We build specialist radio-controlled racing aircraft and sell them through hobby dealers. Our pilots want a bullet-shaped quadcopter that takes off standing on its tail, then tips over for fast level flight.

1. Volume is 200 a year. Works cost is to be at most 950 dollars with battery, and tooling at most 3,000 dollars in all.
2. Our trade is light precision machining and assembly. No piece we make may exceed a 300 mm cube. Our assemblers solder only at the bench, never inside an aircraft.
3. Ready to fly, it must stand in a 420 x 420 x 450 mm case and weigh at most 1.9 kg.
4. It must reach 200 km/h in level flight, give static thrust of 3.5 times its weight, and hover for 8 minutes.
5. It must run on 22.2 V six-cell packs, for which our pilots own chargers.
6. It carries a 25 g camera: 22 mm square body, M2 holes in two sides, and a 26.5 mm lens hood. The pilot must be able to swing the view in flight, from straight ahead in fast flight through 70 degrees.
7. It must stand on ground that slopes by 8 degrees.
8. A pilot changes the battery in the field in one minute, without tools.
9. It must survive a tail landing at 10 g, a nose-first fall that stops the battery at 42 g, and a 200 N sideways blow on the nose as it tips over.
10. Dealers must be able to change a motor or a circuit board with hand tools and no soldering. Set-up is by USB-C with the aircraft closed.
11. It flies in dry air up to 40 °C. The rotors must stop on command and when the radio link is lost.

## Design

**Rotors that fit the case and still reach the speed**

The case limits the rotors first. Four rotors in a square need some air between them, and I take 20 mm. With 7 inch (178 mm) propellers the motors stand 198 mm apart and the whole is 376 mm wide. With 8 inch propellers and the same gap it would be 426 mm, which is over the 420 mm limit.

Speed settles the pitch. At about 20,000 rpm under load, a 5 inch pitch advances 42 m/s, or 152 km/h, and can never reach 200. A 9 inch pitch advances 76 m/s, or 275 km/h, which leaves room for slip.

I choose a direct-drive outrunner of 1,100 rpm/V. At 30 A it gives 30 x 9.55/1100 = 0.26 N m, or 545 W at 20,000 rpm. With half of that reaching the air, thrust is ∛(2 x 1.2 x 0.0249 x 272²) = 16 N a rotor, 64 N in all. I design the structure for 20 N a rotor on a full pack.

The rotors push from behind the arms. Pullers would blow their fast slipstream over arm and pod. The price is a propeller plane only 100 mm above the ground. The blade tips clear the hull by about 10 mm.

A 4 Ah pack weighs 600 g. The printed pieces add 413 g at the 0.93 g/cm³ of laser-sintered PA12, all other pieces 745 g and the leads about 100 g, so I estimate the aircraft at 1.86 kg. Ideal hover power is 160 W. At 30 % overall efficiency that becomes 533 W, or 24 A, so 80 % of the pack lasts 8.0 minutes. A 3 Ah pack would last less than 7 minutes, and 6 Ah would add 300 g and break the mass limit.

**A hull wrapped round the battery**

The pack measures 46 x 50 x 125 mm and sits in the front half, with the boards behind it. Its two 6.5 mm power leads must climb past it to a plug on its head. Their outer edge lies 38.5 mm from the axis, inside a nose spigot of 39.6 mm bore radius. Add the spigot, its play and a 3 mm rim, and the hull comes to 90 mm diameter.

At 400 mm long it exceeds our 300 mm cube, so it splits into tail, fuselage and nose. Moulds for three such shells, one with four hollow arms, would far exceed the tooling money. I print them in PA12 powder, which needs no tools and lets arms, pods and fuselage be one piece. That asks for ways out for loose powder: the arms are open at the root and the pods at the mouth. Shell walls are 2 mm, arms 1.6 mm.

Four fins carry the aircraft on feet 60 mm from the axis. The nearest tipping edge is then 42 mm out. Even with the mass centre as high as 230 mm, it stands on a 10 degree slope.

**Carrying thrust and heat out of a nylon pod**

A motor screwed straight to nylon would warm the very face that holds it. Instead each motor sits on a 6061 aluminium mount, and a 7075 aluminium spar stands on that mount and runs through the arm to a 2 mm main bulkhead. A carbon bar would be lighter, but would not take tapped holes at both ends.

The spar is 10 x 5 mm, set on edge. At its outer head screw the lever is 107 mm, so 20 N gives 2.1 N m. The tapped hole leaves 2.5 mm of width over a depth of 9.7 mm, which means 55 MPa if the arm helps not at all. The spar is also bonded in a sleeve tied to both skins, and this must share the load, because otherwise the thin bulkhead takes the whole moment.

Spars and bulkheads are laser-cut from plate, which needs no tooling. The mounts are turned and milled in our own shop.

**Getting at the battery**

Screws in the nose would need a tool, and a plain push fit would not hold against a fall. I use a bayonet with four lugs and a 15 degree turn, locked by a sprung button printed as part of the nose. The lugs are unevenly spaced, so the nose goes on one way only.

The pack is strapped to a bent 5052 aluminium tray that slides in rails. A 10 mm foam pad under the camera bracket is squeezed to 7 mm by the closing nose. It holds the pack down and takes the play out of the bayonet.

In a tail landing the pack loads the tray's feet with 60 N on top of the pad's 30 N, which their toes and a leg of the tray pass to the main bulkhead. In the nose-first fall it pushes on the camera bracket with 250 N. Treated as a beam 47 mm long, 55 mm wide and 3.5 mm thick, the bracket sees about 26 MPa. The pad presses 15 mm off centre, which may raise this and is still to be worked out. Should all 250 N pass through the four lugs, each bears 62 N on 7.6 x 1.5 mm, or 5.5 MPa.

**Swinging the camera in a narrowing nose**

The camera pivots 17.5 mm behind the tip and looks out of a 29 mm slot, 1.25 mm clear of the hood on each side. Since only dry flight is asked, the slot stays open and doubles as the air inlet.

Driving the pivot directly would be simplest, but a 9 g servo is 27 mm long behind its shaft, and beside the camera it would reach past the shell's inside radius of about 29 mm. I put it 28 mm lower and join the two by half gears of module 1, ratio 1:1.

A torsion spring takes up the backlash, with an estimated 23 N mm at most. A camera 5 mm out of balance adds 12 N mm at 10 g. The sum of 35 N mm compares with 70 rated at the servo. Two 3 mm flanged ball bearings carry the cradle.

**Wiring without an iron in the hull**

The speed controller gets its power leads and four keyed motor sockets at the bench. Motor leads run through mount and arm, and their releasable contacts click into plugs outside the tail. One notch in the main bulkhead is cut deeper, so that the power plug and the safety socket pass and the board can come out whole.

With the battery plug as the only isolation, a pilot would close and open the nose with live rotors below his hands, because that plug lies under the nose. So the red main lead runs through a safety plug in the side of the hull. It goes in last and is pulled first, from outside the closed hull, midway between two arms and about 150 mm above the propeller plane. Its socket sits behind the wall on two M2 screws. The plug's 12 g pull with only 1.2 N at 10 g, but if it came out every rotor would stop, so its grip belongs in the landing and fall tests.

The flight controller sits on rubber grommets with its USB socket behind a side port. Nose and tail each part at a single plug.

Assembly starts with the bulkhead and spars, then the motors. The board stack enters from the tail and is held by four nuts from the nose end. Tail, battery and nose follow, then the propellers, and the safety plug goes in last. For a new board a dealer takes off nose, battery and tail, and for one in the stack he also undoes the safety socket's two screws. A new motor also needs two screws, reached through holes in the pod, and then the four that hold it to its mount.

**Against the brief**

1. Volume and cost: not costed; quotes are needed for pieces and tooling. Printed shells, laser-cut plates and bought motors and radios serve both limits.
2. Shop limits: met. The largest piece is the fuselage, about 230 x 230 x 214 mm, and all soldering is at the bench.
3. Case: met, at 376 mm wide and 404 mm high with the lens hood at its highest. Mass: 1.86 kg by estimate, only 40 g under the limit and without the boards' components, which must be added in; to be weighed.
4. Speed, thrust and hover: to be tested. I calculate 3.5 times the weight and 8.0 minutes, which leaves no margin on either. In 40 °C air the hover falls to about 7.8 minutes, so weight must come down or rotor efficiency go up. Drag at 200 km/h has yet to be set against thrust.
5. Supply: met, 22.2 V. The pilots' chargers need a lead for the pack's built-in socket; that lead isn't in the model yet.
6. Camera: met, 0 to 70 degrees. In a still hover the view's centre stays 20 degrees above the horizon.
7. Slope: met by calculation, 10 degrees.
8. Battery change: no tools needed; the minute is to be timed.
9. Landing, fall and side blow: to be tested, above all the fins, the nose joint, the spars' bond and the safety plug's grip. Fins, nose joint and main bulkhead also need a stress sum before release.
10. Service and USB-C: met, provided that spare motors, speed controllers and radios leave us with their contacts and leads fitted. A motor change, too, means taking off nose, battery and tail.
11. Heat: to be tested, and the weakest point. The speed controller has no heat sink, so its transistors depend on the air through the hull. Until their temperature is measured in 40 °C air, 120 A steady is unproven. If its losses exceed what that air carries off, it must get a heat sink. Motor heat at the spars' bond must be calculated too. Stopping by radio and on link loss is provided for, to be checked before each first flight.

One hazard stays open. The main supply has no fuse, since a blown one would stop every rotor, so a short could set the pack on fire. The buyer must still be asked whether to accept that or have a fuse.

design.py (build123d, millimetres) builds the pieces and their assembly, and ends with product, the parts list, where each made piece names the folder of its shop programs. Its other words: bodies: what moves as one, the first standing still; joins: how the copies of a body hold; joints: a tree, each at 0 in the pose drawn; stops: copies that meet at the end of a range; couples: gears, screws, belts and cables; springs: their two ends; cables: drawn only; order: each copy with the way it comes from, and how far; show: about six seconds of the product at work; yearly: how many are made in a year; spec: the ratings, loads, sizes and flows of such a product; drives: what moves each axis; tools: tool points with their payload; balances: it walks, flies, swims or balances. Part 1 of 3:

FILE: design.py
"""Bullet-shaped racing quadcopter: a tail-sitter with four pusher rotors and a tilting nose camera.

It stands on its fins with the nose along +z; the camera slot faces -x. Angles round the hull count from +x.
"""
import math

from build123d import *


# ---- Hull: stations (height, radius) of tail, fuselage and nose
TAIL_SEAM, NOSE_SEAM, LENGTH, HULL_R = 104, 318, 400, 45
TAIL_SKIN = [(8, 12), (20, 17), (40, 24), (60, 30.3), (80, 36.2), (94, 39.7), (TAIL_SEAM, 41.8)]
BODY_SKIN = [(TAIL_SEAM, 41.8), (116, 43.3), (132, 44.1), (180, 44.4), (240, 44.6), (300, 44.9), (NOSE_SEAM, HULL_R)]
NOSE_SKIN = [(NOSE_SEAM, HULL_R), (325, HULL_R), (342, 44.4), (355, 42.4), (370, 37.3), (380, 32.4), (390, 26.3), (396, 21.8), (LENGTH, 18)]
WALL, THIN_WALL = 2, 1.6
PLAY, SLIDE = 0.2, 0.3  # a side at printed faces: where a piece is pushed in once or bonded, and where it slides
LEAD_IN, SEAM_BREAK = 0.5, 0.3  # chamfer of spigots and bores; edge break at the seams
PORT_Z, PORT_W, PORT_H = 151, 15, 20  # side port: USB access and air outlet
BOSS_W, BOSS_H, INSERT_D, INSERT_L = 8, 9, 4, 5  # bosses for M3 heat-set inserts
M2_CLEAR, M25_CLEAR, M3_CLEAR = 2.4, 2.9, 3.4

# ---- Tail joint
TAIL_BORE_R, TAIL_SPIGOT_TOP = 39.8, 127
TAIL_SCREW_Z, TAIL_SCREW_SEAT, TAIL_SCREW_ANGLES = 121, 41.4, (22, 158, 202, 338)

# ---- Nose joint: spigot, four bayonet lugs, an index lug that shows in a slot, and a latch button
NOSE_BORE_R, NOSE_SPIGOT_L, NOSE_SPIGOT_T = 42, 18, 2.2
NOSE_SPIGOT_R, NOSE_RIM = NOSE_BORE_R - PLAY, NOSE_SEAM - NOSE_SPIGOT_L
LUG_ANGLES, BAYONET_TURN = (50, 130, 232, 322), 15  # unevenly spaced, so that the nose goes on one way only
LUG_W, LUG_R, LUG_Z, LUG_RAMP = 10.6, 43.5, (302, 306), (3, 0.8)
WINDOW_ANGLE, WINDOW_ARC, WINDOW_Z, INDEX_ARC, INDEX_R = 150, 20, (312, 315.5), 4, 43
SLIT_ANGLE, SLIT_ARC, SLIT_Z = 195, 11, (315, 316.2)
LATCH_W, LATCH_GAP, BUTTON_Z = 7.6, 0.5, (312, 320.5)
LATCH_T, LATCH_ROOT, LATCH_CATCH, LATCH_RAMP = 2.5, 339, 1, (310.6, 313, 1.8)  # the tongue frees the nose at 4 to 5 N and 1.2 mm
LATCH_BEVEL = 0.8  # lets a fingertip into the notch
LINE_Y, LINE_W, LINE_DEPTH = (4, 1.5), 0.6, 0.4  # fine lengthwise seam of the nose

# ---- Arms and pods; sections are (radius, leading edge, trailing edge, thickness)
ARM_ANGLES, ARM_R = (225, 315, 45, 135), 140
ARM_ROOT, ARM_TIP = (38, 229, 111, 17.5), (136, 163, 119, 12.5)
ARM_STATIONS = (38, 41, 44, 47, 51, 57, 66, 80, 98, 117, 136)
BLEND, BLEND_RUN = 4, 3.5  # the root flares into the fuselage by this much, over this run
POD_Z, POD_TIP = 131, 176
POD_SKIN = [(POD_Z, 15.8), (137, 15.6), (146, 14.3), (156, 11.9), (165, 8.6), (171.5, 5.2), (175, 2.3)]

# ---- Spars and motor mounts
SPAR_W, SPAR_T, SPAR_SLOPE, SPAR_LIFT, SPAR_HEAD_R, SPAR_SCREW_R = 10, 5, 25, 0.9, 24, (27, 33)
SLEEVE_T, WEB_T, BRIDGE_Z = 1.2, 3, (160, 185)  # what ties the spar to the arm's skins and to the hull
MOUNT_D, MOUNT_FLOOR, MOUNT_H, EAR_R, EAR_T, SHAFT_RECESS = 27.8, 3, 8.5, 13.4, 3, (8, 1)
MOTOR_PCD, MOTOR_TURN, COUNTERSINK_D, HEAD_BORE = 19, -10, 6.8, 6  # motor face: four M3 on a 19 mm circle
LEAD_ANGLE, LEAD_R, LEAD_SLOT, LEAD_D = MOTOR_TURN + 45, 10.1, 7, 3  # 16 AWG silicone wire
POD_SCREW_X, POD_SCREW_Z, POD_ACCESS_D = (-3.8, -9.8), 5.6, 5
EAR_Y = (-SPAR_T / 2 - EAR_T, -SPAR_T / 2)

# ---- Fins and antennas
FIN_ROOT, FIN_TIP, FIN_HEEL = (16, 102, 0, 6), (60, 9, 0, 2.6), [(33, 0), (14, 24)]
ROD_Z, ROD_ANGLES, ROD_D, ROD_R = 50, (95, 275), 1.6, (20, 94)
GROMMET_R, GROMMET_D = (23.5, 28.5), 4

# ---- Motors, 2812 size; heights count from the mounting face
BELL_D, STATOR_D, AIR_GAP, MAGNET_T = 35.5, 28, 0.2, 2.2
BASE_T, STACK_Z, RING_Z, SHAFT_D, SHAFT_L = 4, (-18, -6), (-19, -4), 5, 44
TUBE_D, MOTOR_BEARING, MOTOR_BEARING_Z = 13, (5, 11, 5), (-7, -18.5)

# ---- Propellers, 7 x 9 inch; blade sections are (radius, chord, thickness)
PROP_Z, PROP_D, PROP_PITCH, HUB_D, HUB_H = 100, 178, 229, 13, 10
BLADE = [(4, 8, 4), (13, 11.5, 2.8), (22, 13.2, 2.1), (35, 13.8, 1.7), (50, 13, 1.4), (65, 10.8, 1.1), (78, 7.8, 0.9), (85, 5.4, 0.7), (PROP_D / 2, 3.4, 0.6)]
BLADE_ANGLES = (121, 86, 87, 84)

# ---- Bulkheads and board stack
PLATE_T, MAIN_Z, MAIN_R, MAIN_WINDOW, MAIN_SCREW_R, MAIN_BOSS_ANGLE = 2, 186, 39.3, 18, 35, 30
NOTCH_ANGLE, NOTCH, POWER_NOTCH, EDGING = 55, (50, 29.5), (54, 24.5), 0.8  # arc and inner radius; the power plug passes the deep one
KEY_ANGLE, KEY_W, KEY_R, PILOT_L = 21, 3, 36.7, 6
REAR_Z, REAR_R, REAR_SCREW_R, REAR_WINDOW = 88, 32, 27.5, (22, 10, 14)
STACK_PITCH, STACK_TURN, VTX_PITCH = 30.5, -18, 20  # the standard patterns for flight stacks (M3) and small boards (M2)
COLUMN_AF, COLUMN_L, COLUMN_THREAD, COLUMN_STUD = 6, 24, 10, 7
DAMPER_H, DAMPER_HOLE, SLEEVE_D, SPACER_L, WASHER_T = 6, 5.4, 4, 8, 0.5
FC_SIZE, FC_CORNER, FC_T = 52, 10, 1.6
FC_Z = MAIN_Z - COLUMN_L - (DAMPER_H + FC_T) / 2
ESC_D, ESC_T, ESC_HOLE, ESC_TURN = 76, 2, 3.2, -45
ESC_NOTCH, ESC_NOTCH_R, ESC_NOTCH_ANGLE = 12, 40.5, 24  # each lets one motor's leads by
ESC_Z = MAIN_Z - COLUMN_L - DAMPER_H - SPACER_L - ESC_T
PHASE_R, PHASE_PITCH, PHASE_HOLE = 34, 6.5, 2.4
PHASE_SOCKET, PHASE_STANDOFF, PHASE_PLUG_H = (19, 6, 8), 1.5, 9  # three 3.5 mm contacts in a keyed housing
BATTERY_PAD_R, BATTERY_PAD_ANGLES, BATTERY_HOLE = 32.5, (126, 144), 4.6
SOCKET_R, SOCKET_H, PLUG_OUT = 25.2, 4.2, 2.5  # JST GH sockets
FC_SOCKETS = {"esc": (270, -4, 8, True), "tail": (0, -4, 9, True), "nose": (270, -4, 6, False), "gps": (0, -4, 4, False)}  # edge, offset, ways, underneath
ESC_SOCKET, ESC_SOCKET_R = 315, 28.5
BUZZER_AT = (-17, 11)
TAIL_LINK, TAIL_LINK_AT = (14, 6, 12), (-2.5, -20)  # nine-way in-line socket of the tail harness

# ---- Battery bay
BATTERY, BATTERY_EDGE, BATTERY_HEAD, HEAD_AT = (46, 50, 125), 4, (32, 20, 15), (-3, -15)  # the pack's socket is built into its head
PAD_T, PAD_W, PAD_Z = 2, 40, (8, 108)
TRAY_X, TRAY_Z, TRAY_T, TRAY_BEND, TRAY_W = BATTERY[0] / 2 + PAD_T, 196, 1.5, 1.5, 63
BATTERY_Z = TRAY_Z + PAD_T
BATTERY_TOP = BATTERY_Z + BATTERY[2]
FOOT_Y, FOOT_L, LEG_W, HANDLE, HANDLE_Z = (6, 14), 36, 9, (26, 18), 342
STOP_PAD = (FOOT_L - PAD_T - TRAY_T - TRAY_BEND, 2 * FOOT_Y[1])
FRONT_PAD = (30, 18, 10)  # squeezed to 7 by the closed nose, it presses with some 30 N
TOE_Z = MAIN_Z + PLATE_T - TRAY_Z
STRAP_W, STRAP_T, STRAP_Z = 16, 1.2, (32, 88)
RAIL_Y, RAIL_Z, FUNNEL = 29, (212, NOSE_RIM - 1), (6, 14)  # the funnel's flare and depth
POWER_PLUG, POWER_PITCH, POWER_NOSE, POWER_D = (25, 12, 19), 12.5, 11, 6.5  # two 6.5 mm contacts in a keyed housing; 8 AWG silicone wire
POWER_Z, RISER_Y, CLIP_Z, CLIP_H, CLIP_MOUTH = BATTERY_TOP + 8, 34, (226, 268), 4, 5.5
RISERS = [(HEAD_AT[0] + side * POWER_PITCH / 2, RISER_Y) for side in (1, -1)]
SAFETY_AT, SAFETY_DEPTH, SAFETY_EAR = (RISERS[0][0], 40, 249), 12.5, (36, 2.5)  # socket in the red lead, behind the wall and between the clips
SAFETY_SCREW, SAFETY_SCREW_SEAT, SAFETY_GRIP = 15.25, 43.6, 15
LINK, LINK_AT, LINK_PLUG_H, POST_ROOT = (12, 6, 12), (0, -33, 310), 12, 14  # six-way in-line socket of the nose harness; its plug stands clear of the rim
TETHER_D, TETHER_AT = 3.2, (-25, 6)
GPS, GPS_AT = (7, 20, 20), (36.5, 0, 262)
VTX, RECEIVER = (28, 28, 7), (22, 13, 5)

# ---- Camera and tilt unit
PIVOT_Z, TILT, TILT_RANGE = 382.5, 50, 70
SLOT_W, SLOT_TILT, SLOT_FROM = 29, 61, 9
HOOD_D, HOOD_Z = 26.5, (8, 17)
CAMERA_W, CAMERA_Z, CAMERA_SOCKET = 22, (-15, 4), (3, 7, 7)
MODULE, TEETH, BACKLASH, GEAR_Y = 1, 28, 0.35, (13.6, 17)
SERVO_Z = PIVOT_Z - MODULE * TEETH
SERVO_X, SERVO_W, SERVO_Y, SERVO_EAR_Y, SERVO_HOLES = (-6, 17), 12, (-17, 10), (-1, 1), (-8.5, 19.5)  # 9 g micro servo
SPLINE_D, SPLINE_L = 4.8, 4  # 20-tooth servo spline
HORN_HUB, HORN_ARM, HORN_WEB, SERVO_PILOT = 7, (11, 4, 1.4), 1.2, 1.7
HORN_Y = SERVO_Y[1] + SPLINE_L + HORN_WEB
CRADLE_W, CRADLE_Z, CRADLE_HUB, FINGER, FINGER_FROM, STOP_LUG = 26, (-12, 3), 7.4, (15, 6), 6.5, 4
# The torsion spring keeps the gears on one flank, with 13 to 23 N mm over the tilt range
WIRE_D, COIL_R, COIL_PITCH, COIL_TURNS, COIL_END, SPRING_LEG, SPRING_PRELOAD = 0.6, 4.6, 0.68, 5, 125, 9, 110
SPRING_Y, COIL_ANGLE = -CRADLE_W / 2 - WIRE_D, 360 * COIL_TURNS + COIL_END - TILT
PEG_D, PEG_H, PEG_ALONG = 2, 2.2, 7.5
CHEEK_Y, CHEEK_R, BRACKET_T, BRACKET_SCREW_R = (18, 21), 5.5, 3.5, 33.5
BRACKET_Z = SERVO_Z - SERVO_W / 2 - BRACKET_T
PIVOT_D, PIVOT_BEARING_D, PIVOT_BEARING_W, FLANGE, RACE_D = 3, 7, 3, (8.1, 0.8), 4.3  # F683ZZ bearings
PIVOT_SEAT_D = PIVOT_BEARING_D - 0.05  # press fit; the flange and the pin keep the bearing in
PIVOT_Y = CHEEK_Y[1] - SLIDE
PIN_HEAD, PIN_SHANK, PIN_RELIEF, PIN_L, PIN_SLOT = (4.2, 1.5), (2.99, 8.7), (1.5, 1), 12.7, (1, 0.8)

UP = (Align.CENTER, Align.CENTER, Align.MIN)
DOWN = (Align.CENTER, Align.CENTER, Align.MAX)
FLIP, ALONG_Y = Rot(180, 0, 0), Rot(-90, 0, 0)


# ---------------------------------------------------------------- shapes that several pieces share
def polar(r, angle):
    return r * math.cos(math.radians(angle)), r * math.sin(math.radians(angle))


def radial(angle, r, z):
    """A place whose z axis points away from the long axis."""
    return Rot(0, 0, angle) * Pos(r, 0, z) * Rot(0, 90, 0)


def block(x, y, z):
    """A box between two x, two y and two z."""
    return Solid.make_box(x[1] - x[0], y[1] - y[0], z[1] - z[0], Plane((x[0], y[0], z[0])))


def both(size):
    return -size / 2, size / 2


def turned(points, start=0, arc=360):
    """An outline of (radius, height) points, revolved about z."""
    with BuildPart() as body:
        with BuildSketch(Plane.XZ.rotated((0, 0, start))):
            Polygon(*points, align=None)
        revolve(axis=Axis.Z, revolution_arc=arc)
    return body.part


def ring(inner, outer, z, start=0, arc=360):
    """A ring, or a sector of one, between two radii and two heights."""
    return turned([(inner, z[0]), (outer, z[0]), (outer, z[1]), (inner, z[1])], start, arc)


def skin(rows, inset=0):
    """Points (radius, height) of a skin, or of the surface that lies inset behind it."""
    points = []
    for k, (z, r) in enumerate(rows):
        (z0, r0), (z1, r1) = rows[max(k - 1, 0)], rows[min(k + 1, len(rows) - 1)]
        points.append((r - inset * math.hypot(1, (r1 - r0) / (z1 - z0)), z))
    return points


def spindle(points, before=(), after=()):
    """A solid of revolution: straight steps, a smooth curve through the points, straight steps."""
    first, last = [*before, points[0]], [points[-1], *after]
    with BuildPart() as body:
        with BuildSketch(Plane.XZ):
            with BuildLine():
                Spline(points)
                Polyline(*last, (0, last[-1][1]), (0, first[0][1]), *first)
            make_face()
        revolve(axis=Axis.Z)
    return body.part


def egg(points, tip):
    with BuildPart() as body:
        with BuildSketch(Plane.XZ):
            with BuildLine():
                Spline(*points, (0, tip), tangents=((0, 1), (-1, 0)))
                Polyline((0, tip), (0, points[0][1]), points[0])
            make_face()
        revolve(axis=Axis.Z)
    return body.part


def airfoil(plane, nose, tail, thick, edge):
    """A symmetric high-speed section along the plane's y axis: a fine nose, thickest at mid-chord, a blunt trailing edge."""
    crest = (nose + tail) / 2
    front = [(thick / 2 * (1 - t * t) ** 0.85, crest + (nose - crest) * t) for t in (0.98, 0.85, 0.55, 0)]
    back = [(thick / 2 - (thick - edge) / 2 * t * t, crest + (tail - crest) * t) for t in (0.35, 0.7, 1)]
    right = front + back
    left = [(-x, y) for x, y in reversed(right)]
    with BuildSketch(plane) as section:
        with BuildLine():
            add(Edge.make_spline([Vector(p) for p in (*left, (0, nose), *right)], parameters=[-10, -8.3, -6.6, -5, -2.7, -1.2, -0.4, 0, 0.4, 1.2, 2.7, 5, 6.6, 8.3, 10]))
            Line(right[-1], left[0])
        make_face()
    return section.sketch


def wing(sections, edge):
    with BuildPart() as body:
        loft([airfoil(Plane.YZ.offset(r), nose, tail, thick, edge) for r, nose, tail, thick in sections])
    return body.part


def arm_section(r):
    share = (r - ARM_ROOT[0]) / (ARM_TIP[0] - ARM_ROOT[0])
    return [a + (b - a) * share for a, b in zip(ARM_ROOT, ARM_TIP)]


def spar_z(r):
    """Height of a spar's centre line, which runs up and inward from the pod's mouth."""
    return POD_Z + SPAR_LIFT + (ARM_R - r) * math.tan(math.radians(SPAR_SLOPE))


def along_spar(width, thick, r):
    """A bar on the spar's centre line, between two radii."""
    half = width / 2 / math.cos(math.radians(SPAR_SLOPE))
    with BuildPart() as bar:
        with BuildSketch(Plane.XZ):
            Polygon((r[0], spar_z(r[0]) - half), (r[1], spar_z(r[1]) - half), (r[1], spar_z(r[1]) + half), (r[0], spar_z(r[0]) + half), align=None)
        extrude(amount=thick / 2, both=True)
    return bar.part


def insert_holes(places):
    """Holes for M3 inserts, a little deeper than the insert, below each place."""
    with BuildPart() as holes:
        with Locations(*places):
            Cylinder(INSERT_D / 2, INSERT_L + 1.5, align=DOWN)
    return holes.part


def on_leg(angle, along, out=0):
    """A point (x, z) on the tilt spring's leg that leaves the coil at that angle, or out beside it."""
    return tuple(a + b for a, b in zip(polar(COIL_R + out, angle), polar(along, angle + 90)))


def gear_sector(middle, teeth, hub_r):
    """A half gear in the XZ plane: some involute teeth about the direction middle, on a hub."""
    pitch_r = MODULE * TEETH / 2
    base_r, root_r, tip_r = pitch_r * math.cos(math.radians(20)), pitch_r - 1.25 * MODULE, pitch_r + MODULE
    involute = lambda r: math.degrees(math.tan(a := math.acos(base_r / r)) - a)
    half = lambda r: math.degrees((math.pi * MODULE / 2 - BACKLASH / 2) / (2 * pitch_r)) + involute(pitch_r) - involute(max(r, base_r))
    centres = [middle + (k - (teeth - 1) / 2) * 360 / TEETH for k in range(teeth)]
    with BuildSketch(Plane.XZ) as sector:
        with BuildLine():
            last = (0, 0)
            for centre in centres:
                rise, fall = ([polar(r, centre + side * half(r)) for r in (root_r, base_r, pitch_r, tip_r)] for side in (-1, 1))
                Polyline(last, rise[0], rise[1])
                ThreePointArc(*rise[1:])
                Line(rise[3], fall[3])
                ThreePointArc(*fall[:0:-1])
                Line(fall[1], fall[0])
                last = fall[0]
            Line(last, (0, 0))
        make_face()
        Circle(hub_r)
    return sector.sketch


def servo_spline(plane):
    with BuildSketch(plane) as spline:
        Polygon(*[polar(SPLINE_D / 2 - 0.3 * (k % 2), 9 * k) for k in range(40)], align=None)
    return spline.sketch


def horn_outline(y, play=0):
    with BuildSketch(across(y)) as outline:
        Circle(HORN_HUB / 2 + play)
        SlotCenterPoint((0, (HORN_ARM[0] - HORN_ARM[1] / 2) / 2), (0, 0), HORN_ARM[1] + 2 * play)
    return outline.sketch


def across(y):
    """The XZ plane moved to y; it extrudes toward -y."""
    return Plane.XZ.offset(-y)


# ---------------------------------------------------------------- places of screws and small parts
ARMS = [Rot(0, 0, angle) for angle in ARM_ANGLES]
PODS = [arm * Pos(ARM_R, 0, POD_Z) for arm in ARMS]
STACK_HOLES = [polar(STACK_PITCH / math.sqrt(2), angle + STACK_TURN) for angle in ARM_ANGLES]
VTX_HOLES = [polar(VTX_PITCH / math.sqrt(2), angle) for angle in ARM_ANGLES]
MAIN_HOLES = [polar(MAIN_SCREW_R, MAIN_BOSS_ANGLE + 90 * k) for k in range(4)]
SPAR_HOLES = [polar(r, angle) for angle in ARM_ANGLES for r in SPAR_SCREW_R]
REAR_HOLES = [polar(REAR_SCREW_R, angle) for angle in ARM_ANGLES]
BRACKET_HOLES = [polar(BRACKET_SCREW_R, angle) for angle in ARM_ANGLES]
MOTOR_HOLES = [polar(MOTOR_PCD / 2, MOTOR_TURN + 90 * k) for k in range(4)]
POD_SCREWS = [Pos(x, EAR_Y[0], POD_SCREW_Z) * ALONG_Y * FLIP for x in POD_SCREW_X]
MAIN_INSERTS = [Pos(x, y, MAIN_Z + PLATE_T) * FLIP for x, y in MAIN_HOLES]
REAR_INSERTS = [Pos(x, y, REAR_Z) for x, y in REAR_HOLES]
TAIL_INSERTS = [radial(angle, TAIL_BORE_R - PLAY, TAIL_SCREW_Z) for angle in TAIL_SCREW_ANGLES]
NOSE_INSERTS = [Pos(x, y, BRACKET_Z + BRACKET_T) * FLIP for x, y in BRACKET_HOLES]
SAFETY_MOUTH = Pos(*SAFETY_AT) * ALONG_Y * Rot(0, 0, 90)
SAFETY_SCREWS = [SAFETY_MOUTH * Pos(side * SAFETY_SCREW, 0, SAFETY_SCREW_SEAT - SAFETY_AT[1]) for side in (-1, 1)]


# ---------------------------------------------------------------- printed shells
def arm_with_pod():
    """The outside of one arm along +x, and the room in it."""
    flared = []
    for r in ARM_STATIONS:
        _, nose, tail, thick = arm_section(r)
        flare = BLEND * math.exp(-(max(r, 41) - 43) / BLEND_RUN)
        flared.append((r, nose + flare / 4, tail - flare * 0.7, thick + flare))
    at_pod = Pos(ARM_R, 0, 0)
    with BuildPart() as outside:
        add(wing(flared, 0.9))
        with Locations((ARM_R, 0, POD_Z)):
            Cylinder(BELL_D / 2 + 1.5, 30, align=DOWN, mode=Mode.SUBTRACT)  # the bell turns in this notch
        add(at_pod * egg(skin(POD_SKIN), POD_TIP))
    hollow = [(r, nose - (nose - tail) * 0.12, tail + (nose - tail) * 0.12, thick - 2 * THIN_WALL) for r, nose, tail, thick in map(arm_section, (36, 133))]
    seat_r, ear_r = MOUNT_D / 2 + PLAY, EAR_R + SLIDE
    with BuildPart() as room:
        add(wing(hollow, 1.2))
        with Locations((ARM_R, 0, POD_Z + MOUNT_H + 0.5)):
            Cylinder(BELL_D / 2 + 1.5 + THIN_WALL, 30, align=DOWN, mode=Mode.SUBTRACT)
        # Sleeve round the spar, its web to both skins and the hull's wall across its root; then the channel that the spar slides into
        add(along_spar(SPAR_W + 2 * (PLAY + SLEEVE_T), SPAR_T + 2 * (PLAY + SLEEVE_T), (30, ARM_R)), mode=Mode.SUBTRACT)
        add(along_spar(WEB_T, ARM_ROOT[3], (30, ARM_R)), mode=Mode.SUBTRACT)
        add(block((30, HULL_R), both(ARM_ROOT[3]), BRIDGE_Z), mode=Mode.SUBTRACT)
        add(along_spar(SPAR_W + 2 * PLAY, SPAR_T + 2 * PLAY, (30, ARM_R)))
        # Pilot bore of the motor mount, the hollow of the pod, and the ways in for the mount's screws
        seat = [(seat_r + LEAD_IN, 0), (seat_r, LEAD_IN), (seat_r, MOUNT_FLOOR + SLIDE), (ear_r, MOUNT_FLOOR + SLIDE + LEAD_IN), (ear_r, MOUNT_H + 1)]
        add(at_pod * spindle(skin(POD_SKIN, THIN_WALL)[2:-1], before=[(r, POD_Z + z) for r, z in seat]))
        with Locations(*[Pos(ARM_R, 0, POD_Z) * place for place in POD_SCREWS]):
            Cylinder(POD_ACCESS_D / 2, BELL_D / 2, align=UP)
    return outside.part, room.part


def arc_of(width):
    """The angle that a width takes up in the nose's bore."""
    return math.degrees(width / NOSE_BORE_R)


def wall_fittings():
    """What stands on the inside of the fuselage's wall."""
    gps_x, gps_z = GPS_AT[0] + GPS[0] / 2, GPS_AT[2]
    groove, (flare, depth), top = (TRAY_X - SLIDE, TRAY_X + TRAY_T + SLIDE), FUNNEL, RAIL_Z[1]
    (link_w, link_d, link_h), (_, link_y, link_z) = LINK, LINK_AT
    with BuildPart() as seat:
        with BuildSketch(Plane.XZ):
            boss_r, pilot_r, face = MAIN_SCREW_R - BOSS_W / 2, MAIN_R + PLAY, MAIN_Z + PLATE_T
            Polygon((HULL_R, MAIN_Z - PILOT_L), (HULL_R, face + BOSS_H), (boss_r, face + BOSS_H), (boss_r, face), (pilot_r, face), (pilot_r, MAIN_Z - 1), align=None)
        extrude(amount=BOSS_W / 2, both=True)
    with BuildPart() as key:
        with BuildSketch(Plane.YZ.offset(KEY_R)):
            Polygon((0, MAIN_Z - PILOT_L), (KEY_W / 2, MAIN_Z - 2), (KEY_W / 2, face + 2), (-KEY_W / 2, face + 2), (-KEY_W / 2, MAIN_Z - 2), align=None)
        extrude(amount=HULL_R - KEY_R)
    with BuildPart() as fittings:
        # Bosses with pilots for the main bulkhead, and the key that clocks it
        with PolarLocations(0, 4, MAIN_BOSS_ANGLE):
            add(seat.part)
        add(Rot(0, 0, KEY_ANGLE) * key.part)
        # Rails for the battery tray, with a funnel at the top
        with BuildSketch(across(HULL_R), across(-RAIL_Y)):
            Polygon((groove[0] - WALL, RAIL_Z[0]), (groove[1] + WALL, RAIL_Z[0]), (groove[1] + WALL, top - depth), (groove[1] + flare + 1, top - 2), (groove[1] + flare + 1, top),
                    (groove[0] - flare - 0.8, top), (groove[0] - flare - 0.8, top - 3), (groove[0] - WALL, top - depth), align=None)
        extrude(amount=HULL_R - RAIL_Y)
        for z, wider in ((RAIL_Z[0], 0), (top - depth, 0), (top, flare)):
            with BuildSketch(Plane.XY.offset(z)):
                with Locations((TRAY_X + TRAY_T / 2, 0)):
                    Rectangle(TRAY_T + 2 * (SLIDE + wider), TRAY_W + 2 * (SLIDE + wider))
        loft(ruled=True, mode=Mode.SUBTRACT)
        # Clips that hold the power leads and the nose's loom on the wall, out of the battery's way
        with BuildSketch(*[Plane.XY.offset(z) for z in CLIP_Z]):
            with Locations((HEAD_AT[0], RISER_Y - POWER_D / 2 - 1)):
                Rectangle(POWER_PITCH + POWER_D + 2 * WALL, HULL_R - RISER_Y + POWER_D, align=(Align.CENTER, Align.MIN))
            with Locations(*RISERS):
                Circle(POWER_D / 2, mode=Mode.SUBTRACT)
                Rectangle(CLIP_MOUTH, POWER_D, align=(Align.CENTER, Align.MAX), mode=Mode.SUBTRACT)
            with Locations((0, link_y - link_d / 2)):
                Rectangle(link_w, HULL_R + link_y, align=(Align.CENTER, Align.MAX))
            with Locations((0, link_y - link_d / 2 - 2.5)):
                Rectangle(link_w - 2 * WALL, WALL, mode=Mode.SUBTRACT)
                Rectangle(1.2, link_d, align=(Align.CENTER, Align.MIN), mode=Mode.SUBTRACT)
        extrude(amount=CLIP_H)
        # Post that carries the nose socket up inside the nose's spigot
        post_x, front = both(link_w + 2 * (PLAY + WALL)), link_y + link_d / 2
        add(block(post_x, (-HULL_R, front), (top - POST_ROOT, top)))
        add(block(post_x, (front - link_d - THIN_WALL, front), (top, link_z + link_h - 2)))
        add(block(both(link_w + 2 * PLAY), (front - link_d, front), (link_z, link_z + link_h)), mode=Mode.SUBTRACT)
        add(block(both(link_w - 2 * WALL), (front - link_d + 1, front), (top - POST_ROOT, link_z)), mode=Mode.SUBTRACT)
        # Shelf of the satellite receiver
        add(block((gps_x, HULL_R), both(GPS[1]), (gps_z - WALL, gps_z + GPS[2])))
        add([block((gps_x - 4, gps_x), y, (gps_z - WALL, gps_z)) for y in ((-GPS[1] / 2, -5), (5, GPS[1] / 2))])
        # Flat seat of the safety socket
        add(block((SAFETY_AT[0] - POWER_PLUG[1] / 2, SAFETY_AT[0] + POWER_PLUG[1] / 2), (SAFETY_AT[1], HULL_R), (CLIP_Z[0] + CLIP_H, CLIP_Z[1])))
        add(spindle(skin(BODY_SKIN, WALL / 2), after=[(HULL_R - WALL / 2, link_z + link_h)]), mode=Mode.INTERSECT)
    return fittings.part


def make_fuselage():
    arm, arm_room = arm_with_pod()
    outer = skin(BODY_SKIN)
    outer[-1] = (HULL_R, NOSE_SEAM - SEAM_BREAK)
    tail_bore = [(TAIL_BORE_R + LEAD_IN, TAIL_SEAM), (TAIL_BORE_R, TAIL_SEAM + LEAD_IN), (TAIL_BORE_R, TAIL_SPIGOT_TOP)]
    inner = [*skin(BODY_SKIN, WALL)[2:-2], (HULL_R - WALL - 0.2, NOSE_RIM - 8)]
    nose_bore = [(NOSE_BORE_R, NOSE_RIM - 2), (NOSE_BORE_R, NOSE_SEAM - LEAD_IN), (NOSE_BORE_R + LEAD_IN, NOSE_SEAM)]
    fittings = wall_fittings()

    with BuildPart() as shell:
        add(spindle(outer, after=[(HULL_R - SEAM_BREAK, NOSE_SEAM)]))
        add([place * arm for place in ARMS])
        add(spindle(inner, tail_bore, nose_bore), mode=Mode.SUBTRACT)
        add([place * arm_room for place in ARMS], mode=Mode.SUBTRACT)
        add(fittings)
        add(insert_holes(MAIN_INSERTS), mode=Mode.SUBTRACT)
        # Side port and the sunk holes of the tail screws
        with BuildSketch(Plane.YZ.offset(-HULL_R - 1)):
            with Locations((0, PORT_Z)):
                RectangleRounded(PORT_W, PORT_H, 3)
        extrude(amount=7, mode=Mode.SUBTRACT)
        with Locations(*[radial(angle, TAIL_SCREW_SEAT, TAIL_SCREW_Z) for angle in TAIL_SCREW_ANGLES]):
            Cylinder(HEAD_BORE / 2 + PLAY, 4, align=UP, mode=Mode.SUBTRACT)
            Cylinder(M3_CLEAR / 2, 4, align=DOWN, mode=Mode.SUBTRACT)
        # Opening for the safety plug, and the sunk holes of its socket's screws
        with Locations(SAFETY_MOUTH):
            Box(POWER_PLUG[0] - 2 + 2 * SLIDE, POWER_PLUG[1] - 2 + 2 * SLIDE, 12, mode=Mode.SUBTRACT)
        with Locations(*SAFETY_SCREWS):
            Cylinder(3.8 / 2 + PLAY, 4, align=UP, mode=Mode.SUBTRACT)
            Cylinder(M2_CLEAR / 2, 4, align=DOWN, mode=Mode.SUBTRACT)
        # Blind bayonet grooves, with the full wall above them
        half, floor = arc_of(LUG_W / 2 + SLIDE), LUG_Z[0] - PLAY - SLIDE
        for angle in LUG_ANGLES:
            entry, deep = angle - BAYONET_TURN - half, LUG_R + PLAY
            add(ring(NOSE_BORE_R - 1, deep, (floor, NOSE_SEAM), entry, 2 * half), mode=Mode.SUBTRACT)
            add(ring(NOSE_BORE_R - 1, deep, (floor, LUG_Z[1]), entry + 2 * half, BAYONET_TURN), mode=Mode.SUBTRACT)
        # Window of the index lug with its entry groove, and the narrow slit
        add(ring(NOSE_BORE_R - 1, HULL_R + 1, WINDOW_Z, WINDOW_ANGLE, WINDOW_ARC), mode=Mode.SUBTRACT)
        add(ring(NOSE_BORE_R - 1, INDEX_R + SLIDE, (WINDOW_Z[0], NOSE_SEAM), WINDOW_ANGLE, WINDOW_ARC - BAYONET_TURN), mode=Mode.SUBTRACT)
        add(ring(NOSE_BORE_R - 1, HULL_R + 1, SLIT_Z, SLIT_ANGLE, SLIT_ARC), mode=Mode.SUBTRACT)
        # Notch of the latch: the flank that locks is relieved inside along the button's way, the other is bevelled
        flank, sill = LATCH_W / 2 + SLIDE, BUTTON_Z[0] - LATCH_GAP
        with BuildSketch(Plane.XZ):
            Polygon((-HULL_R - 1, sill), (0.8 - HULL_R, sill), (1 - NOSE_BORE_R, sill - 4), (1 - NOSE_BORE_R, NOSE_SEAM), (-HULL_R - 1, NOSE_SEAM), align=None)
        extrude(amount=flank, both=True, mode=Mode.SUBTRACT)
        add(ring(NOSE_BORE_R - 1, HULL_R - LATCH_CATCH, (LATCH_RAMP[0] - 1, NOSE_SEAM), 180 - BAYONET_TURN - arc_of(flank), BAYONET_TURN + 1), mode=Mode.SUBTRACT)
        with BuildSketch(Plane.XY.offset(sill)):
            Polygon((LATCH_BEVEL + 0.2 - HULL_R, -flank), (-HULL_R - 1, -flank), (-HULL_R - 1, -flank - LATCH_BEVEL - 1.2), align=None)
        extrude(amount=NOSE_SEAM - sill, dir=(0, 0, 1), mode=Mode.SUBTRACT)
    return shell.part


def make_nose_cone():
    """The front pad holds it up against the roofs of the bayonet grooves, with its shoulder just off the rim."""
    shoulder, inner_r = NOSE_SEAM + PLAY, NOSE_SPIGOT_R - NOSE_SPIGOT_T
    outer = skin(NOSE_SKIN)
    outer[0] = (HULL_R, shoulder + SEAM_BREAK)
    spigot = [(NOSE_SPIGOT_R - LEAD_IN, NOSE_RIM), (NOSE_SPIGOT_R, NOSE_RIM + LEAD_IN), (NOSE_SPIGOT_R, shoulder), (HULL_R - SEAM_BREAK, shoulder)]
    bore = [(inner_r + LEAD_IN, NOSE_RIM), (inner_r, NOSE_RIM + LEAD_IN), (inner_r, NOSE_SEAM + 2)]
    tongue_x, (tip, crest, rise) = (-NOSE_SPIGOT_R + SLIDE, -NOSE_SPIGOT_R + SLIDE + LATCH_T), LATCH_RAMP

    # Bosses for the camera bracket, and the latch tongue with its root
    with BuildPart() as fittings:
        with PolarLocations(0, 4, 45):
            add(block((BRACKET_SCREW_R - BOSS_W / 2, HULL_R), both(BOSS_W), (BRACKET_Z + BRACKET_T, BRACKET_Z + BRACKET_T + BOSS_H)))
        add(block((-HULL_R, tongue_x[1]), both(2 * LATCH_W), (LATCH_ROOT, LATCH_ROOT + 8)))
        add(spindle(skin(NOSE_SKIN, WALL / 2)), mode=Mode.INTERSECT)
        add(block(tongue_x, both(LATCH_W), (BUTTON_Z[0], LATCH_ROOT)))
    # The button's ramp rides over the rim as the nose goes in; its square flank locks the turn
    with BuildPart() as button:
        with BuildSketch(Plane.XZ):
            Polygon((-HULL_R, crest), (rise - HULL_R, tip), (tongue_x[1], tip), (tongue_x[1], BUTTON_Z[1]), (-HULL_R, BUTTON_Z[1]), align=None)
        extrude(amount=LATCH_W / 2, both=True)
        add(ring(inner_r - 2, HULL_R, (NOSE_RIM, BUTTON_Z[1]), 170, 20), mode=Mode.INTERSECT)
    # A lug's ramp draws the nose down against the front pad; its chamfered foot finds the groove
    with BuildPart() as lug:
        with BuildSketch(Plane.YZ.offset(inner_r)):
            (back, lead), (foot, top), (run, drop) = both(LUG_W), LUG_Z, LUG_RAMP
            Polygon((back + 1, foot), (lead - 1, foot), (lead, foot + 1), (lead, top - drop), (lead - run, top), (back, top), (back, foot + 1), align=None)
        extrude(amount=HULL_R - inner_r)
        add(ring(NOSE_SPIGOT_R - 1, LUG_R, (NOSE_RIM, NOSE_SEAM), -10, 20), mode=Mode.INTERSECT)
    with BuildPart() as line:
        with BuildSketch(Plane.YZ.offset(-HULL_R - 1)):
            Polygon(*[(LINE_Y[k] + side * LINE_W / 2, (NOSE_SEAM, PIVOT_Z + 2)[k]) for k, side in ((0, -1), (0, 1), (1, 1), (1, -1))], align=None)
        extrude(amount=HULL_R / 2)
        add(spindle(skin(NOSE_SKIN, LINE_DEPTH)), mode=Mode.SUBTRACT)

    with BuildPart() as shell:
        add(spindle(outer, before=spigot))
        add(line.part, mode=Mode.SUBTRACT)
        add(spindle(skin(NOSE_SKIN, WALL)[1:], before=bore), mode=Mode.SUBTRACT)
        # Camera slot, from the open tip down one side
        with BuildSketch(Plane(Pos(0, 0, PIVOT_Z) * Rot(0, -SLOT_TILT, 0)).offset(SLOT_FROM)):
            SlotCenterPoint((SLOT_W / 2, 0), (0, 0), SLOT_W)
        extrude(amount=HULL_R, mode=Mode.SUBTRACT)
        # Bayonet lugs, and the index lug, which carries nothing
        add([Rot(0, 0, angle) * lug.part for angle in LUG_ANGLES])
        index_from = WINDOW_ANGLE + (WINDOW_ARC + BAYONET_TURN - INDEX_ARC) / 2
        add(ring(NOSE_SPIGOT_R - 1, INDEX_R, (WINDOW_Z[0] + LATCH_GAP, WINDOW_Z[1] - LATCH_GAP), index_from, INDEX_ARC))
        # Window for the latch
        window = both(LATCH_W + 2 * LATCH_GAP)
        add(block((-HULL_R - 1, 2 - inner_r), window, (tip - 1, BUTTON_Z[1] + LATCH_GAP)), mode=Mode.SUBTRACT)
        add(block((tongue_x[0] - 1, 2 - inner_r), window, (tip - 1, NOSE_SEAM + 7)), mode=Mode.SUBTRACT)
        add([fittings.part, button.part])
        add(insert_holes(NOSE_INSERTS), mode=Mode.SUBTRACT)
    return shell.part


def make_tail_cone():
    spigot_r = TAIL_BORE_R - PLAY
    inner_r = spigot_r - THIN_WALL
    outer = skin(TAIL_SKIN)
    outer[-1] = (outer[-1][0], TAIL_SEAM - SEAM_BREAK)
    spigot = [(outer[-1][0] - SEAM_BREAK, TAIL_SEAM), (spigot_r, TAIL_SEAM), (spigot_r, TAIL_SPIGOT_TOP - LEAD_IN), (spigot_r - LEAD_IN, TAIL_SPIGOT_TOP)]
    with BuildPart() as fin:
        add(wing([FIN_ROOT, FIN_TIP], 2))
        with BuildSketch(Plane.XZ):
            Polygon((FIN_HEEL[1][0], 0), *FIN_HEEL, align=None)
        extrude(amount=FIN_ROOT[3], both=True, mode=Mode.SUBTRACT)

    # Bosses for the rear bulkhead
    with BuildPart() as bosses:
        with PolarLocations(0, 4, 45):
            add(block((REAR_SCREW_R - BOSS_W / 2, HULL_R), both(BOSS_W), (REAR_Z - BOSS_H, REAR_Z)))
        add(spindle(skin(TAIL_SKIN, WALL / 2)), mode=Mode.INTERSECT)

    with BuildPart() as shell:
        add(spindle(outer, after=spigot))
        with PolarLocations(0, 4, 45):
            add(fin.part)
        add(spindle(skin(TAIL_SKIN, WALL)[:-1], after=[(inner_r, TAIL_SEAM - 3), (inner_r, TAIL_SPIGOT_TOP)]), mode=Mode.SUBTRACT)
        add(bosses.part)
        add(insert_holes(REAR_INSERTS), mode=Mode.SUBTRACT)
        for angle in TAIL_SCREW_ANGLES:
            add(ring(spigot_r - INSERT_L - 2.5, spigot_r - 0.5, (TAIL_SCREW_Z - BOSS_W / 2, TAIL_SCREW_Z + BOSS_W / 2), angle - 6.5, 13))
        add(insert_holes(TAIL_INSERTS), mode=Mode.SUBTRACT)
        # Flat seats for the antenna grommets
        with Locations(*[radial(angle, GROMMET_R[0], ROD_Z) for angle in ROD_ANGLES]):
            Cylinder(GROMMET_D, GROMMET_R[1] - GROMMET_R[0], align=UP)
            Cylinder(GROMMET_D / 2, GROMMET_R[1] - GROMMET_R[0], align=UP, mode=Mode.SUBTRACT)
    return shell.part


# ---------------------------------------------------------------- frame
def spar_outline():
    """Corners (radius, height) of a spar, about the pod's mouth: its foot stands on the motor mount, its head bears under the main bulkhead."""
    half, run = SPAR_W / 2 / math.cos(math.radians(SPAR_SLOPE)), 1 / math.tan(math.radians(SPAR_SLOPE))
    foot, reach = POD_Z + MOUNT_FLOOR, lambda z: ARM_R - (z - spar_z(ARM_R)) * run
    corners = [(SPAR_HEAD_R, MAIN_Z), (SPAR_HEAD_R, spar_z(SPAR_HEAD_R) - half), (reach(foot + half), foot), (ARM_R, foot), (ARM_R, spar_z(ARM_R) + half), (reach(MAIN_Z - half), MAIN_Z)]
    return [(r - ARM_R, z - POD_Z) for r, z in corners]


SPAR_HEAD_HOLES = [(r - ARM_R, 0, MAIN_Z - POD_Z) for r in SPAR_SCREW_R]


def make_spar():
    """Of aluminium, which takes the threads at both ends and leads heat away from the motor."""
    with BuildPart() as spar:
        with BuildSketch(Plane.XZ):
            Polygon(*spar_outline(), align=None)
        extrude(amount=SPAR_T / 2, both=True)
        with Locations(*SPAR_HEAD_HOLES, *POD_SCREWS):
            Cylinder(2.5 / 2, SPAR_W + 1, align=DOWN, mode=Mode.SUBTRACT)  # M2.5
    return spar.part


def make_motor_mount():
    """A disc for the motor, with an ear that two screws clamp to the flank of the spar's foot."""
    r = MOUNT_D / 2
    with BuildPart() as mount:
        add(turned([(0, MOUNT_FLOOR), (0, SHAFT_RECESS[1]), (SHAFT_RECESS[0] / 2, SHAFT_RECESS[1]), (SHAFT_RECESS[0] / 2, 0), (r, 0), (r, MOUNT_FLOOR - 0.5), (EAR_R, MOUNT_FLOOR)]))
        with BuildSketch(Plane.XY.offset(MOUNT_FLOOR)):
            Circle(EAR_R)
            with Locations((0, EAR_Y[0])):
                Rectangle(r, EAR_T, align=(Align.MAX, Align.MIN), mode=Mode.INTERSECT)
        extrude(amount=MOUNT_H - MOUNT_FLOOR)
        with Locations(*[(x, y, MOUNT_FLOOR) for x, y in MOTOR_HOLES]):
            Cylinder(M3_CLEAR / 2, MOUNT_FLOOR, align=DOWN, mode=Mode.SUBTRACT)
            Cone(M3_CLEAR / 2, COUNTERSINK_D / 2, (COUNTERSINK_D - M3_CLEAR) / 2, align=DOWN, mode=Mode.SUBTRACT)
        with Locations(*POD_SCREWS):
            Cylinder(M25_CLEAR / 2, EAR_T, align=DOWN, mode=Mode.SUBTRACT)
        # Open slot for the motor's leads
        with BuildSketch():
            SlotCenterPoint(polar(r, LEAD_ANGLE), polar(LEAD_R, LEAD_ANGLE), LEAD_SLOT)
        extrude(amount=MOUNT_FLOOR, mode=Mode.SUBTRACT)
    return mount.part


def main_outline():
    """The main bulkhead's rim, with four notches for the cables and the cooling air."""
    notches = []
    for k, (arc, r) in enumerate((POWER_NOTCH, NOTCH, NOTCH, NOTCH)):
        with BuildSketch() as notch:
            Polygon((0, 0), polar(2 * MAIN_R, NOTCH_ANGLE + 90 * k), polar(2 * MAIN_R, NOTCH_ANGLE + 90 * k + arc), align=None)
            Circle(r, mode=Mode.SUBTRACT)
        notches.append(notch.sketch)
    with BuildSketch() as outline:
        Circle(MAIN_R)
        add(notches, mode=Mode.SUBTRACT)
        fillet([v for v in outline.vertices() if abs(v.Y) > 1], 1.5)
    return outline.sketch


def make_main_bulkhead():
    with BuildPart() as plate:
        with BuildSketch():
            add(main_outline())
            Circle(MAIN_WINDOW / 2, mode=Mode.SUBTRACT)
            with Locations(*STACK_HOLES, *MAIN_HOLES):
                Circle(M3_CLEAR / 2, mode=Mode.SUBTRACT)
            with Locations(*SPAR_HOLES):
                Circle(M25_CLEAR / 2, mode=Mode.SUBTRACT)
            with Locations(polar(KEY_R - SLIDE, KEY_ANGLE)):
                Rectangle(KEY_W + 2, KEY_W + 2 * PLAY, rotation=KEY_ANGLE, align=(Align.MIN, Align.CENTER), mode=Mode.SUBTRACT)
        extrude(amount=PLATE_T)
    return plate.part


def edge_strip(start, arc):
    """Bought by the metre; it lines one notch, so that no lead chafes on the plate."""
    outline = main_outline()
    outside, inside = offset(outline, EDGING), offset(outline, -EDGING)
    with BuildPart() as strip:
        with BuildSketch(Plane.XY.offset(-EDGING)):
            add(outside)
            add(inside, mode=Mode.SUBTRACT)
        extrude(amount=PLATE_T + 2 * EDGING)
        extrude(outline, amount=PLATE_T, dir=(0, 0, 1), mode=Mode.SUBTRACT)
        add(ring(MAIN_WINDOW / 2, MAIN_R - 2, (-EDGING, PLATE_T + EDGING), start - 5, arc + 10), mode=Mode.INTERSECT)
    return strip.part


def make_rear_bulkhead():
    with BuildPart() as plate:
        with BuildSketch():
            Circle(REAR_R)
            with PolarLocations(REAR_WINDOW[0], 3, 0, 180, endpoint=True):
                RectangleRounded(*REAR_WINDOW[1:], 3, mode=Mode.SUBTRACT)
            with Locations(*REAR_HOLES):
                Circle(M3_CLEAR / 2, mode=Mode.SUBTRACT)
            with Locations(*VTX_HOLES):
                Circle(M2_CLEAR / 2, mode=Mode.SUBTRACT)
        extrude(amount=PLATE_T)
    return plate.part


def make_stack_column():
    """Its stud is the pilot that finds the bulkhead's hole."""
    with BuildPart() as column:
        with BuildSketch():
            RegularPolygon(COLUMN_AF / 2, 6, major_radius=False)
        extrude(amount=COLUMN_L)
        tip = COLUMN_L + COLUMN_STUD
        add(turned([(0, COLUMN_L), (3 / 2, COLUMN_L), (3 / 2, tip - 0.5), (1, tip), (0, tip)]))  # M3
        Cylinder(3 / 2, COLUMN_THREAD, align=UP, mode=Mode.SUBTRACT)  # M3
    return column.part


def tray_web(foot_end):
    """The tray's upright sheet, across y and up z from the top of its feet, with the tabs of its feet down to foot_end."""
    shoulder, top = RAIL_Z[1] - TRAY_Z, HANDLE_Z - TRAY_Z
    handle_w, finger_d = HANDLE
    right = [(LEG_W / 2, TOE_Z), (LEG_W / 2, TRAY_BEND + 2), (FOOT_Y[0], TRAY_BEND + 2), (FOOT_Y[0], foot_end), (FOOT_Y[1], foot_end), (FOOT_Y[1], 5),
             (TRAY_W / 2 - 8, 5), (TRAY_W / 2, 15), (TRAY_W / 2, shoulder - 2), (PAD_W / 2, shoulder + 10), (handle_w / 2, top - finger_d), (handle_w / 2, top)]
    with BuildSketch() as web:
        Polygon(*right, *[(-y, z) for y, z in reversed(right)], align=None)
        fillet(web.vertices().group_by(Axis.Y)[-1], 8)
        with Locations((0, top - finger_d / 2 - 3.5)):
            Circle(finger_d / 2, mode=Mode.SUBTRACT)
        with Locations(*[(side * (BATTERY[1] / 2 + 1), z) for side in (-1, 1) for z in STRAP_Z]):
            Rectangle(2, STRAP_W + 1, mode=Mode.SUBTRACT)
        with Locations(*[(0, z) for z in (STRAP_Z[0], sum(STRAP_Z) / 2, STRAP_Z[1])]):
            RectangleRounded(28, 21, 5, mode=Mode.SUBTRACT)
    return web.sketch

def make_battery_tray():
    with BuildPart() as tray:
        with BuildSketch(Plane.YZ):
            add(tray_web(TRAY_BEND))
        extrude(amount=TRAY_T)
        # Two bent feet are the battery's end stop; their toes stand on the main bulkhead
        with BuildSketch(across(FOOT_Y[1]), across(-FOOT_Y[0])) as foot:
            Polygon((TRAY_T, TRAY_BEND + 1), (0, TRAY_BEND + 1), (0, 0), (-FOOT_L, 0), (-FOOT_L, TOE_Z), (TRAY_T - FOOT_L, TOE_Z), (TRAY_T - FOOT_L, -TRAY_T), (TRAY_T, -TRAY_T), align=None)
            corner = lambda x, z: foot.vertices().sort_by_distance((x, z))[0]
            for x, z, r in ((0, 0, TRAY_BEND), (TRAY_T - FOOT_L, -TRAY_T, TRAY_BEND), (TRAY_T, -TRAY_T, TRAY_BEND + TRAY_T), (-FOOT_L, 0, TRAY_BEND + TRAY_T)):
                fillet(corner(x, z), r)
        extrude(amount=FOOT_Y[1] - FOOT_Y[0])
    return tray.part


def make_battery_pad():
    with BuildPart() as pad:
        with BuildSketch():
            RectangleRounded(PAD_W, PAD_Z[1] - PAD_Z[0], 4)
        extrude(amount=PAD_T)
    return pad.part


def make_stop_pad():
    with BuildPart() as pad:
        with BuildSketch():
            RectangleRounded(*STOP_PAD, 4)
        extrude(amount=PAD_T)
    return pad.part


def make_front_pad():
    """The battery's stop toward the nose; it presses pack and tray onto the main bulkhead."""
    with BuildPart() as pad:
        with BuildSketch():
            RectangleRounded(*FRONT_PAD[:2], 4)
        extrude(amount=FRONT_PAD[2])
    return pad.part


# ---------------------------------------------------------------- tilt unit
def make_camera_bracket():
    """Built about the tilt axis."""
    top = SERVO_Z - SERVO_W / 2 - PIVOT_Z
    base = (top - BRACKET_T, top)
    with BuildPart() as bracket:
        with BuildSketch(Plane.XY.offset(base[0])):
            side = BRACKET_SCREW_R * math.sqrt(2) + BOSS_W
            RectangleRounded(side, side, BOSS_W / 2)
            with Locations(*BRACKET_HOLES):
                Circle(M3_CLEAR / 2, mode=Mode.SUBTRACT)
            # Keyhole that grips the nose's cable
            with Locations(TETHER_AT):
                Circle(TETHER_D / 2, mode=Mode.SUBTRACT)
                Rectangle(BOSS_W, TETHER_D - 0.8, align=(Align.MAX, Align.CENTER), mode=Mode.SUBTRACT)
        extrude(amount=BRACKET_T)
        # A narrow cheek on the gear side, a wide one with the stop lugs opposite
        with BuildSketch(across(CHEEK_Y[1])):
            Circle(CHEEK_R)
            Rectangle(2 * CHEEK_R, -top, align=(Align.CENTER, Align.MAX))
        extrude(amount=CHEEK_Y[1] - CHEEK_Y[0])
        with BuildSketch(across(-CHEEK_Y[0])):
            Circle(CHEEK_R)
            Polygon((-15, top), (15, top), (15, -5), (4, 3), (-11, 3), (-15, -5), align=None)
        extrude(amount=CHEEK_Y[1] - CHEEK_Y[0])
        # Peg for the spring's fixed leg
        with BuildSketch(across(PEG_H - CHEEK_Y[0])):
            with Locations(on_leg(COIL_END, PEG_ALONG, (WIRE_D + PEG_D) / 2)):
                Circle(PEG_D / 2)
        extrude(amount=PEG_H)
        with BuildSketch(Plane.YZ):
            for side in (-1, 1):
                Polygon(*[(side * CHEEK_Y[1], top), (side * (CHEEK_Y[1] + 5), top), (side * CHEEK_Y[1], -8)][::side], align=None)
        extrude(amount=1.5, both=True)
        for side in (-1, 1):
            lug_x = sorted((side * FINGER[1] / 2, side * (FINGER[1] / 2 + STOP_LUG)))
            add(Rot(0, -side * TILT_RANGE / 2, 0) * block(lug_x, (-CHEEK_Y[0], STOP_LUG - CHEEK_Y[0]), (-FINGER[0], STOP_LUG - FINGER[0])))
        # Bearing seats, with a recess for the flange
        with Locations(Pos(0, CHEEK_Y[1], 0) * Rot(-90, 0, 0), Pos(0, -CHEEK_Y[1], 0) * Rot(90, 0, 0)):
            CounterBoreHole(PIVOT_SEAT_D / 2, FLANGE[0] / 2 + PLAY, FLANGE[1] + SLIDE, CHEEK_Y[1] - CHEEK_Y[0])
        # Posts for the servo's ears, with pilot holes for its thread-forming screws
        for x in ((SERVO_X[0] - 6, SERVO_X[0] - PLAY), (SERVO_X[1] + PLAY, SERVO_X[1] + 6)):
            add(block(x, (SERVO_EAR_Y[0] - 6, SERVO_EAR_Y[0]), (top, top + SERVO_W / 2 + 3.5)))
        with BuildSketch(across(SERVO_EAR_Y[0])):
            with Locations(*[(x, SERVO_Z - PIVOT_Z) for x in SERVO_HOLES]):
                Circle(SERVO_PILOT / 2)
        extrude(amount=6, mode=Mode.SUBTRACT)
    return bracket.part


def make_camera_cradle():
    """Built about the tilt axis, with the lens along +z."""
    middle = 270 - TILT_RANGE / 2
    with BuildPart() as cradle:
        add(block((-CRADLE_W / 2, CAMERA_W / 2), both(CRADLE_W), CRADLE_Z))
        add(block(both(CAMERA_W), both(CAMERA_W + SLIDE), CRADLE_Z), mode=Mode.SUBTRACT)
        with BuildSketch(across(GEAR_Y[1])):
            add(Plane.XZ.to_local_coords(gear_sector(middle, 9, 4)))
        extrude(amount=GEAR_Y[1] - CRADLE_W / 2)
        # Stop finger, arbor of the spring, and peg for its moving leg
        with BuildSketch(across(-CRADLE_W / 2)):
            Circle(CRADLE_HUB / 2)
            with Locations(polar(FINGER_FROM, middle)):
                Rectangle(FINGER[0] - FINGER_FROM, FINGER[1], rotation=middle, align=(Align.MIN, Align.CENTER))
        extrude(amount=GEAR_Y[1] - CRADLE_W / 2)
        with BuildSketch(across(-CRADLE_W / 2)):
            with Locations(on_leg(0, -PEG_ALONG, (WIRE_D + PEG_D) / 2)):
                Circle(PEG_D / 2)
        extrude(amount=PEG_H)
        # Collars that bear on the inner rings, and the bore of the pivot pins, which draw the open sides onto the camera
        collar_y = PIVOT_Y - PIVOT_BEARING_W
        with BuildSketch(across(collar_y), across(-GEAR_Y[1])):
            Circle(RACE_D / 2 + 0.4)
        extrude(amount=collar_y - GEAR_Y[1])
        Cylinder(PIVOT_D / 2, 2 * CHEEK_Y[0], rotation=(90, 0, 0), mode=Mode.SUBTRACT)
    return cradle.part


def make_servo_gear():
    """Keyed on the servo's horn by a pocket, and bonded there."""
    with BuildPart() as gear:
        with BuildSketch(across(GEAR_Y[1])):
            add(Plane.XZ.to_local_coords(gear_sector(90, 8, HORN_HUB / 2 + WALL)))
            Circle(2.2, mode=Mode.SUBTRACT)  # round the head of the horn's screw
        extrude(amount=GEAR_Y[1] - GEAR_Y[0])
        extrude(horn_outline(HORN_Y, PLAY), amount=HORN_Y - GEAR_Y[0], dir=(0, -1, 0), mode=Mode.SUBTRACT)
    return gear.part


COIL_L = COIL_PITCH * COIL_ANGLE / 360
SPRING_TIPS = [(x, y, z) for (x, z), y in ((on_leg(TILT, -SPRING_LEG), SPRING_Y), (on_leg(COIL_END, SPRING_LEG), SPRING_Y - COIL_L))]


def make_tilt_spring():
    with BuildPart() as spring:
        with BuildSketch(across(SPRING_Y + WIRE_D / 2)):
            Circle(COIL_R + WIRE_D / 2)
            Circle(COIL_R - WIRE_D / 2, mode=Mode.SUBTRACT)
        extrude(amount=COIL_L + WIRE_D)
        for tip, angle in zip(SPRING_TIPS, (TILT + 90, COIL_END - 90)):
            x, z = polar(1, angle)
            with BuildSketch(Plane(tip, z_dir=(x, 0, z))):
                Circle(WIRE_D / 2 - 0.01)
            extrude(amount=SPRING_LEG)
    return spring.part


def pin_profile():
    """(radius, height) of the pivot pin, from under its head to the tip of its M2 thread."""
    (d, length), (relief_d, relief) = PIN_SHANK, PIN_RELIEF
    return [(d / 2, 0), (d / 2, 0.3 - length), (d / 2 - 0.3, -length), (relief_d / 2, -length), (relief_d / 2, -length - relief), (1, -length - relief), (1, 0.3 - PIN_L), (0.7, -PIN_L)]


def make_pivot_pin():
    head_d, head_h = PIN_HEAD
    with BuildPart() as pin:
        add(turned([(0, head_h), (head_d / 2, head_h), (head_d / 2, 0), *pin_profile(), (0, -PIN_L)]))
        add(block(both(head_d), both(PIN_SLOT[0]), (head_h - PIN_SLOT[1], head_h)), mode=Mode.SUBTRACT)
    return pin.part


# ---------------------------------------------------------------- circuit boards
def make_flight_controller():
    with BuildPart() as board:
        with BuildSketch() as outline:
            Rectangle(FC_SIZE, FC_SIZE)
            chamfer(outline.vertices(), FC_CORNER)
            with Locations(*STACK_HOLES):
                Circle(DAMPER_HOLE / 2, mode=Mode.SUBTRACT)
        extrude(amount=FC_T)
    return board.part


ESC_HOLES = [polar(STACK_PITCH / math.sqrt(2), angle + STACK_TURN - ESC_TURN) for angle in ARM_ANGLES]


def make_speed_controller():
    with BuildPart() as board:
        with BuildSketch():
            Circle(ESC_D / 2)
            with PolarLocations(ESC_NOTCH_R, 4, ESC_NOTCH_ANGLE):
                Circle(ESC_NOTCH / 2, mode=Mode.SUBTRACT)
            with Locations(*ESC_HOLES):
                Circle(ESC_HOLE / 2, mode=Mode.SUBTRACT)
            # Plated holes for the motor sockets and the battery leads
            with PolarLocations(PHASE_R, 4), GridLocations(0, PHASE_PITCH, 1, 3):
                Circle(PHASE_HOLE / 2, mode=Mode.SUBTRACT)
            with Locations(*[polar(BATTERY_PAD_R, angle) for angle in BATTERY_PAD_ANGLES]):
                Circle(BATTERY_HOLE / 2, mode=Mode.SUBTRACT)
        extrude(amount=ESC_T)
    return board.part


# ---------------------------------------------------------------- bought: motor and propeller
def make_motor_base():
    with BuildPart() as base:
        with BuildSketch():
            Circle(TUBE_D / 2)
            for angle in (0, 90):
                SlotCenterToCenter(MOTOR_PCD + 1, 6, rotation=MOTOR_TURN + angle)
            with Locations(*MOTOR_HOLES):
                Circle(3 / 2, mode=Mode.SUBTRACT)
        extrude(amount=-BASE_T)
        Cylinder(TUBE_D / 2, -MOTOR_BEARING_Z[1], align=DOWN)
        Cylinder(MOTOR_BEARING[1] / 2, -MOTOR_BEARING_Z[1], align=DOWN, mode=Mode.SUBTRACT)
        add(ring(4.5, TUBE_D / 2, (MOTOR_BEARING_Z[1] + MOTOR_BEARING[2], MOTOR_BEARING_Z[0])))
    return base.part


def make_motor_stator():
    with BuildPart() as stator:
        add(ring(TUBE_D / 2, 8.2, STACK_Z))
        with PolarLocations(0, 12):
            add(block((7.5, 13.3), both(2.2), STACK_Z))
            add(ring(13, STATOR_D / 2, STACK_Z, -12, 24))
    return stator.part


def make_motor_winding():
    z = (STACK_Z[0] - 1.4, STACK_Z[1] + 1.4)
    with BuildPart() as coil:
        with BuildSketch(Plane.YZ.offset(8.4)):
            with Locations((0, sum(z) / 2)):
                RectangleRounded(4, z[1] - z[0], 1.2)
        with BuildSketch(Plane.YZ.offset(12.6)):
            with Locations((0, sum(z) / 2)):
                RectangleRounded(6.2, z[1] - z[0], 1.8)
        loft()
        add(block((8, 13), both(2.2), STACK_Z), mode=Mode.SUBTRACT)
    with BuildPart() as winding:
        add(ring(7.6, 9, (STACK_Z[1] + 0.2, STACK_Z[1] + 1)))
        with PolarLocations(0, 12):
            add(coil.part)
    return winding.part


def make_motor_magnets():
    inner = STATOR_D / 2 + AIR_GAP
    with BuildPart() as magnets:
        add(ring(inner + 1, inner + MAGNET_T, (STACK_Z[0] - 0.5, STACK_Z[0])))
        with PolarLocations(0, 14):
            add(ring(inner, inner + MAGNET_T, (STACK_Z[0], RING_Z[1] - 0.5), -11, 22))
    return magnets.part


def make_motor_flux_ring():
    return ring(STATOR_D / 2 + AIR_GAP + MAGNET_T, BELL_D / 2, RING_Z)
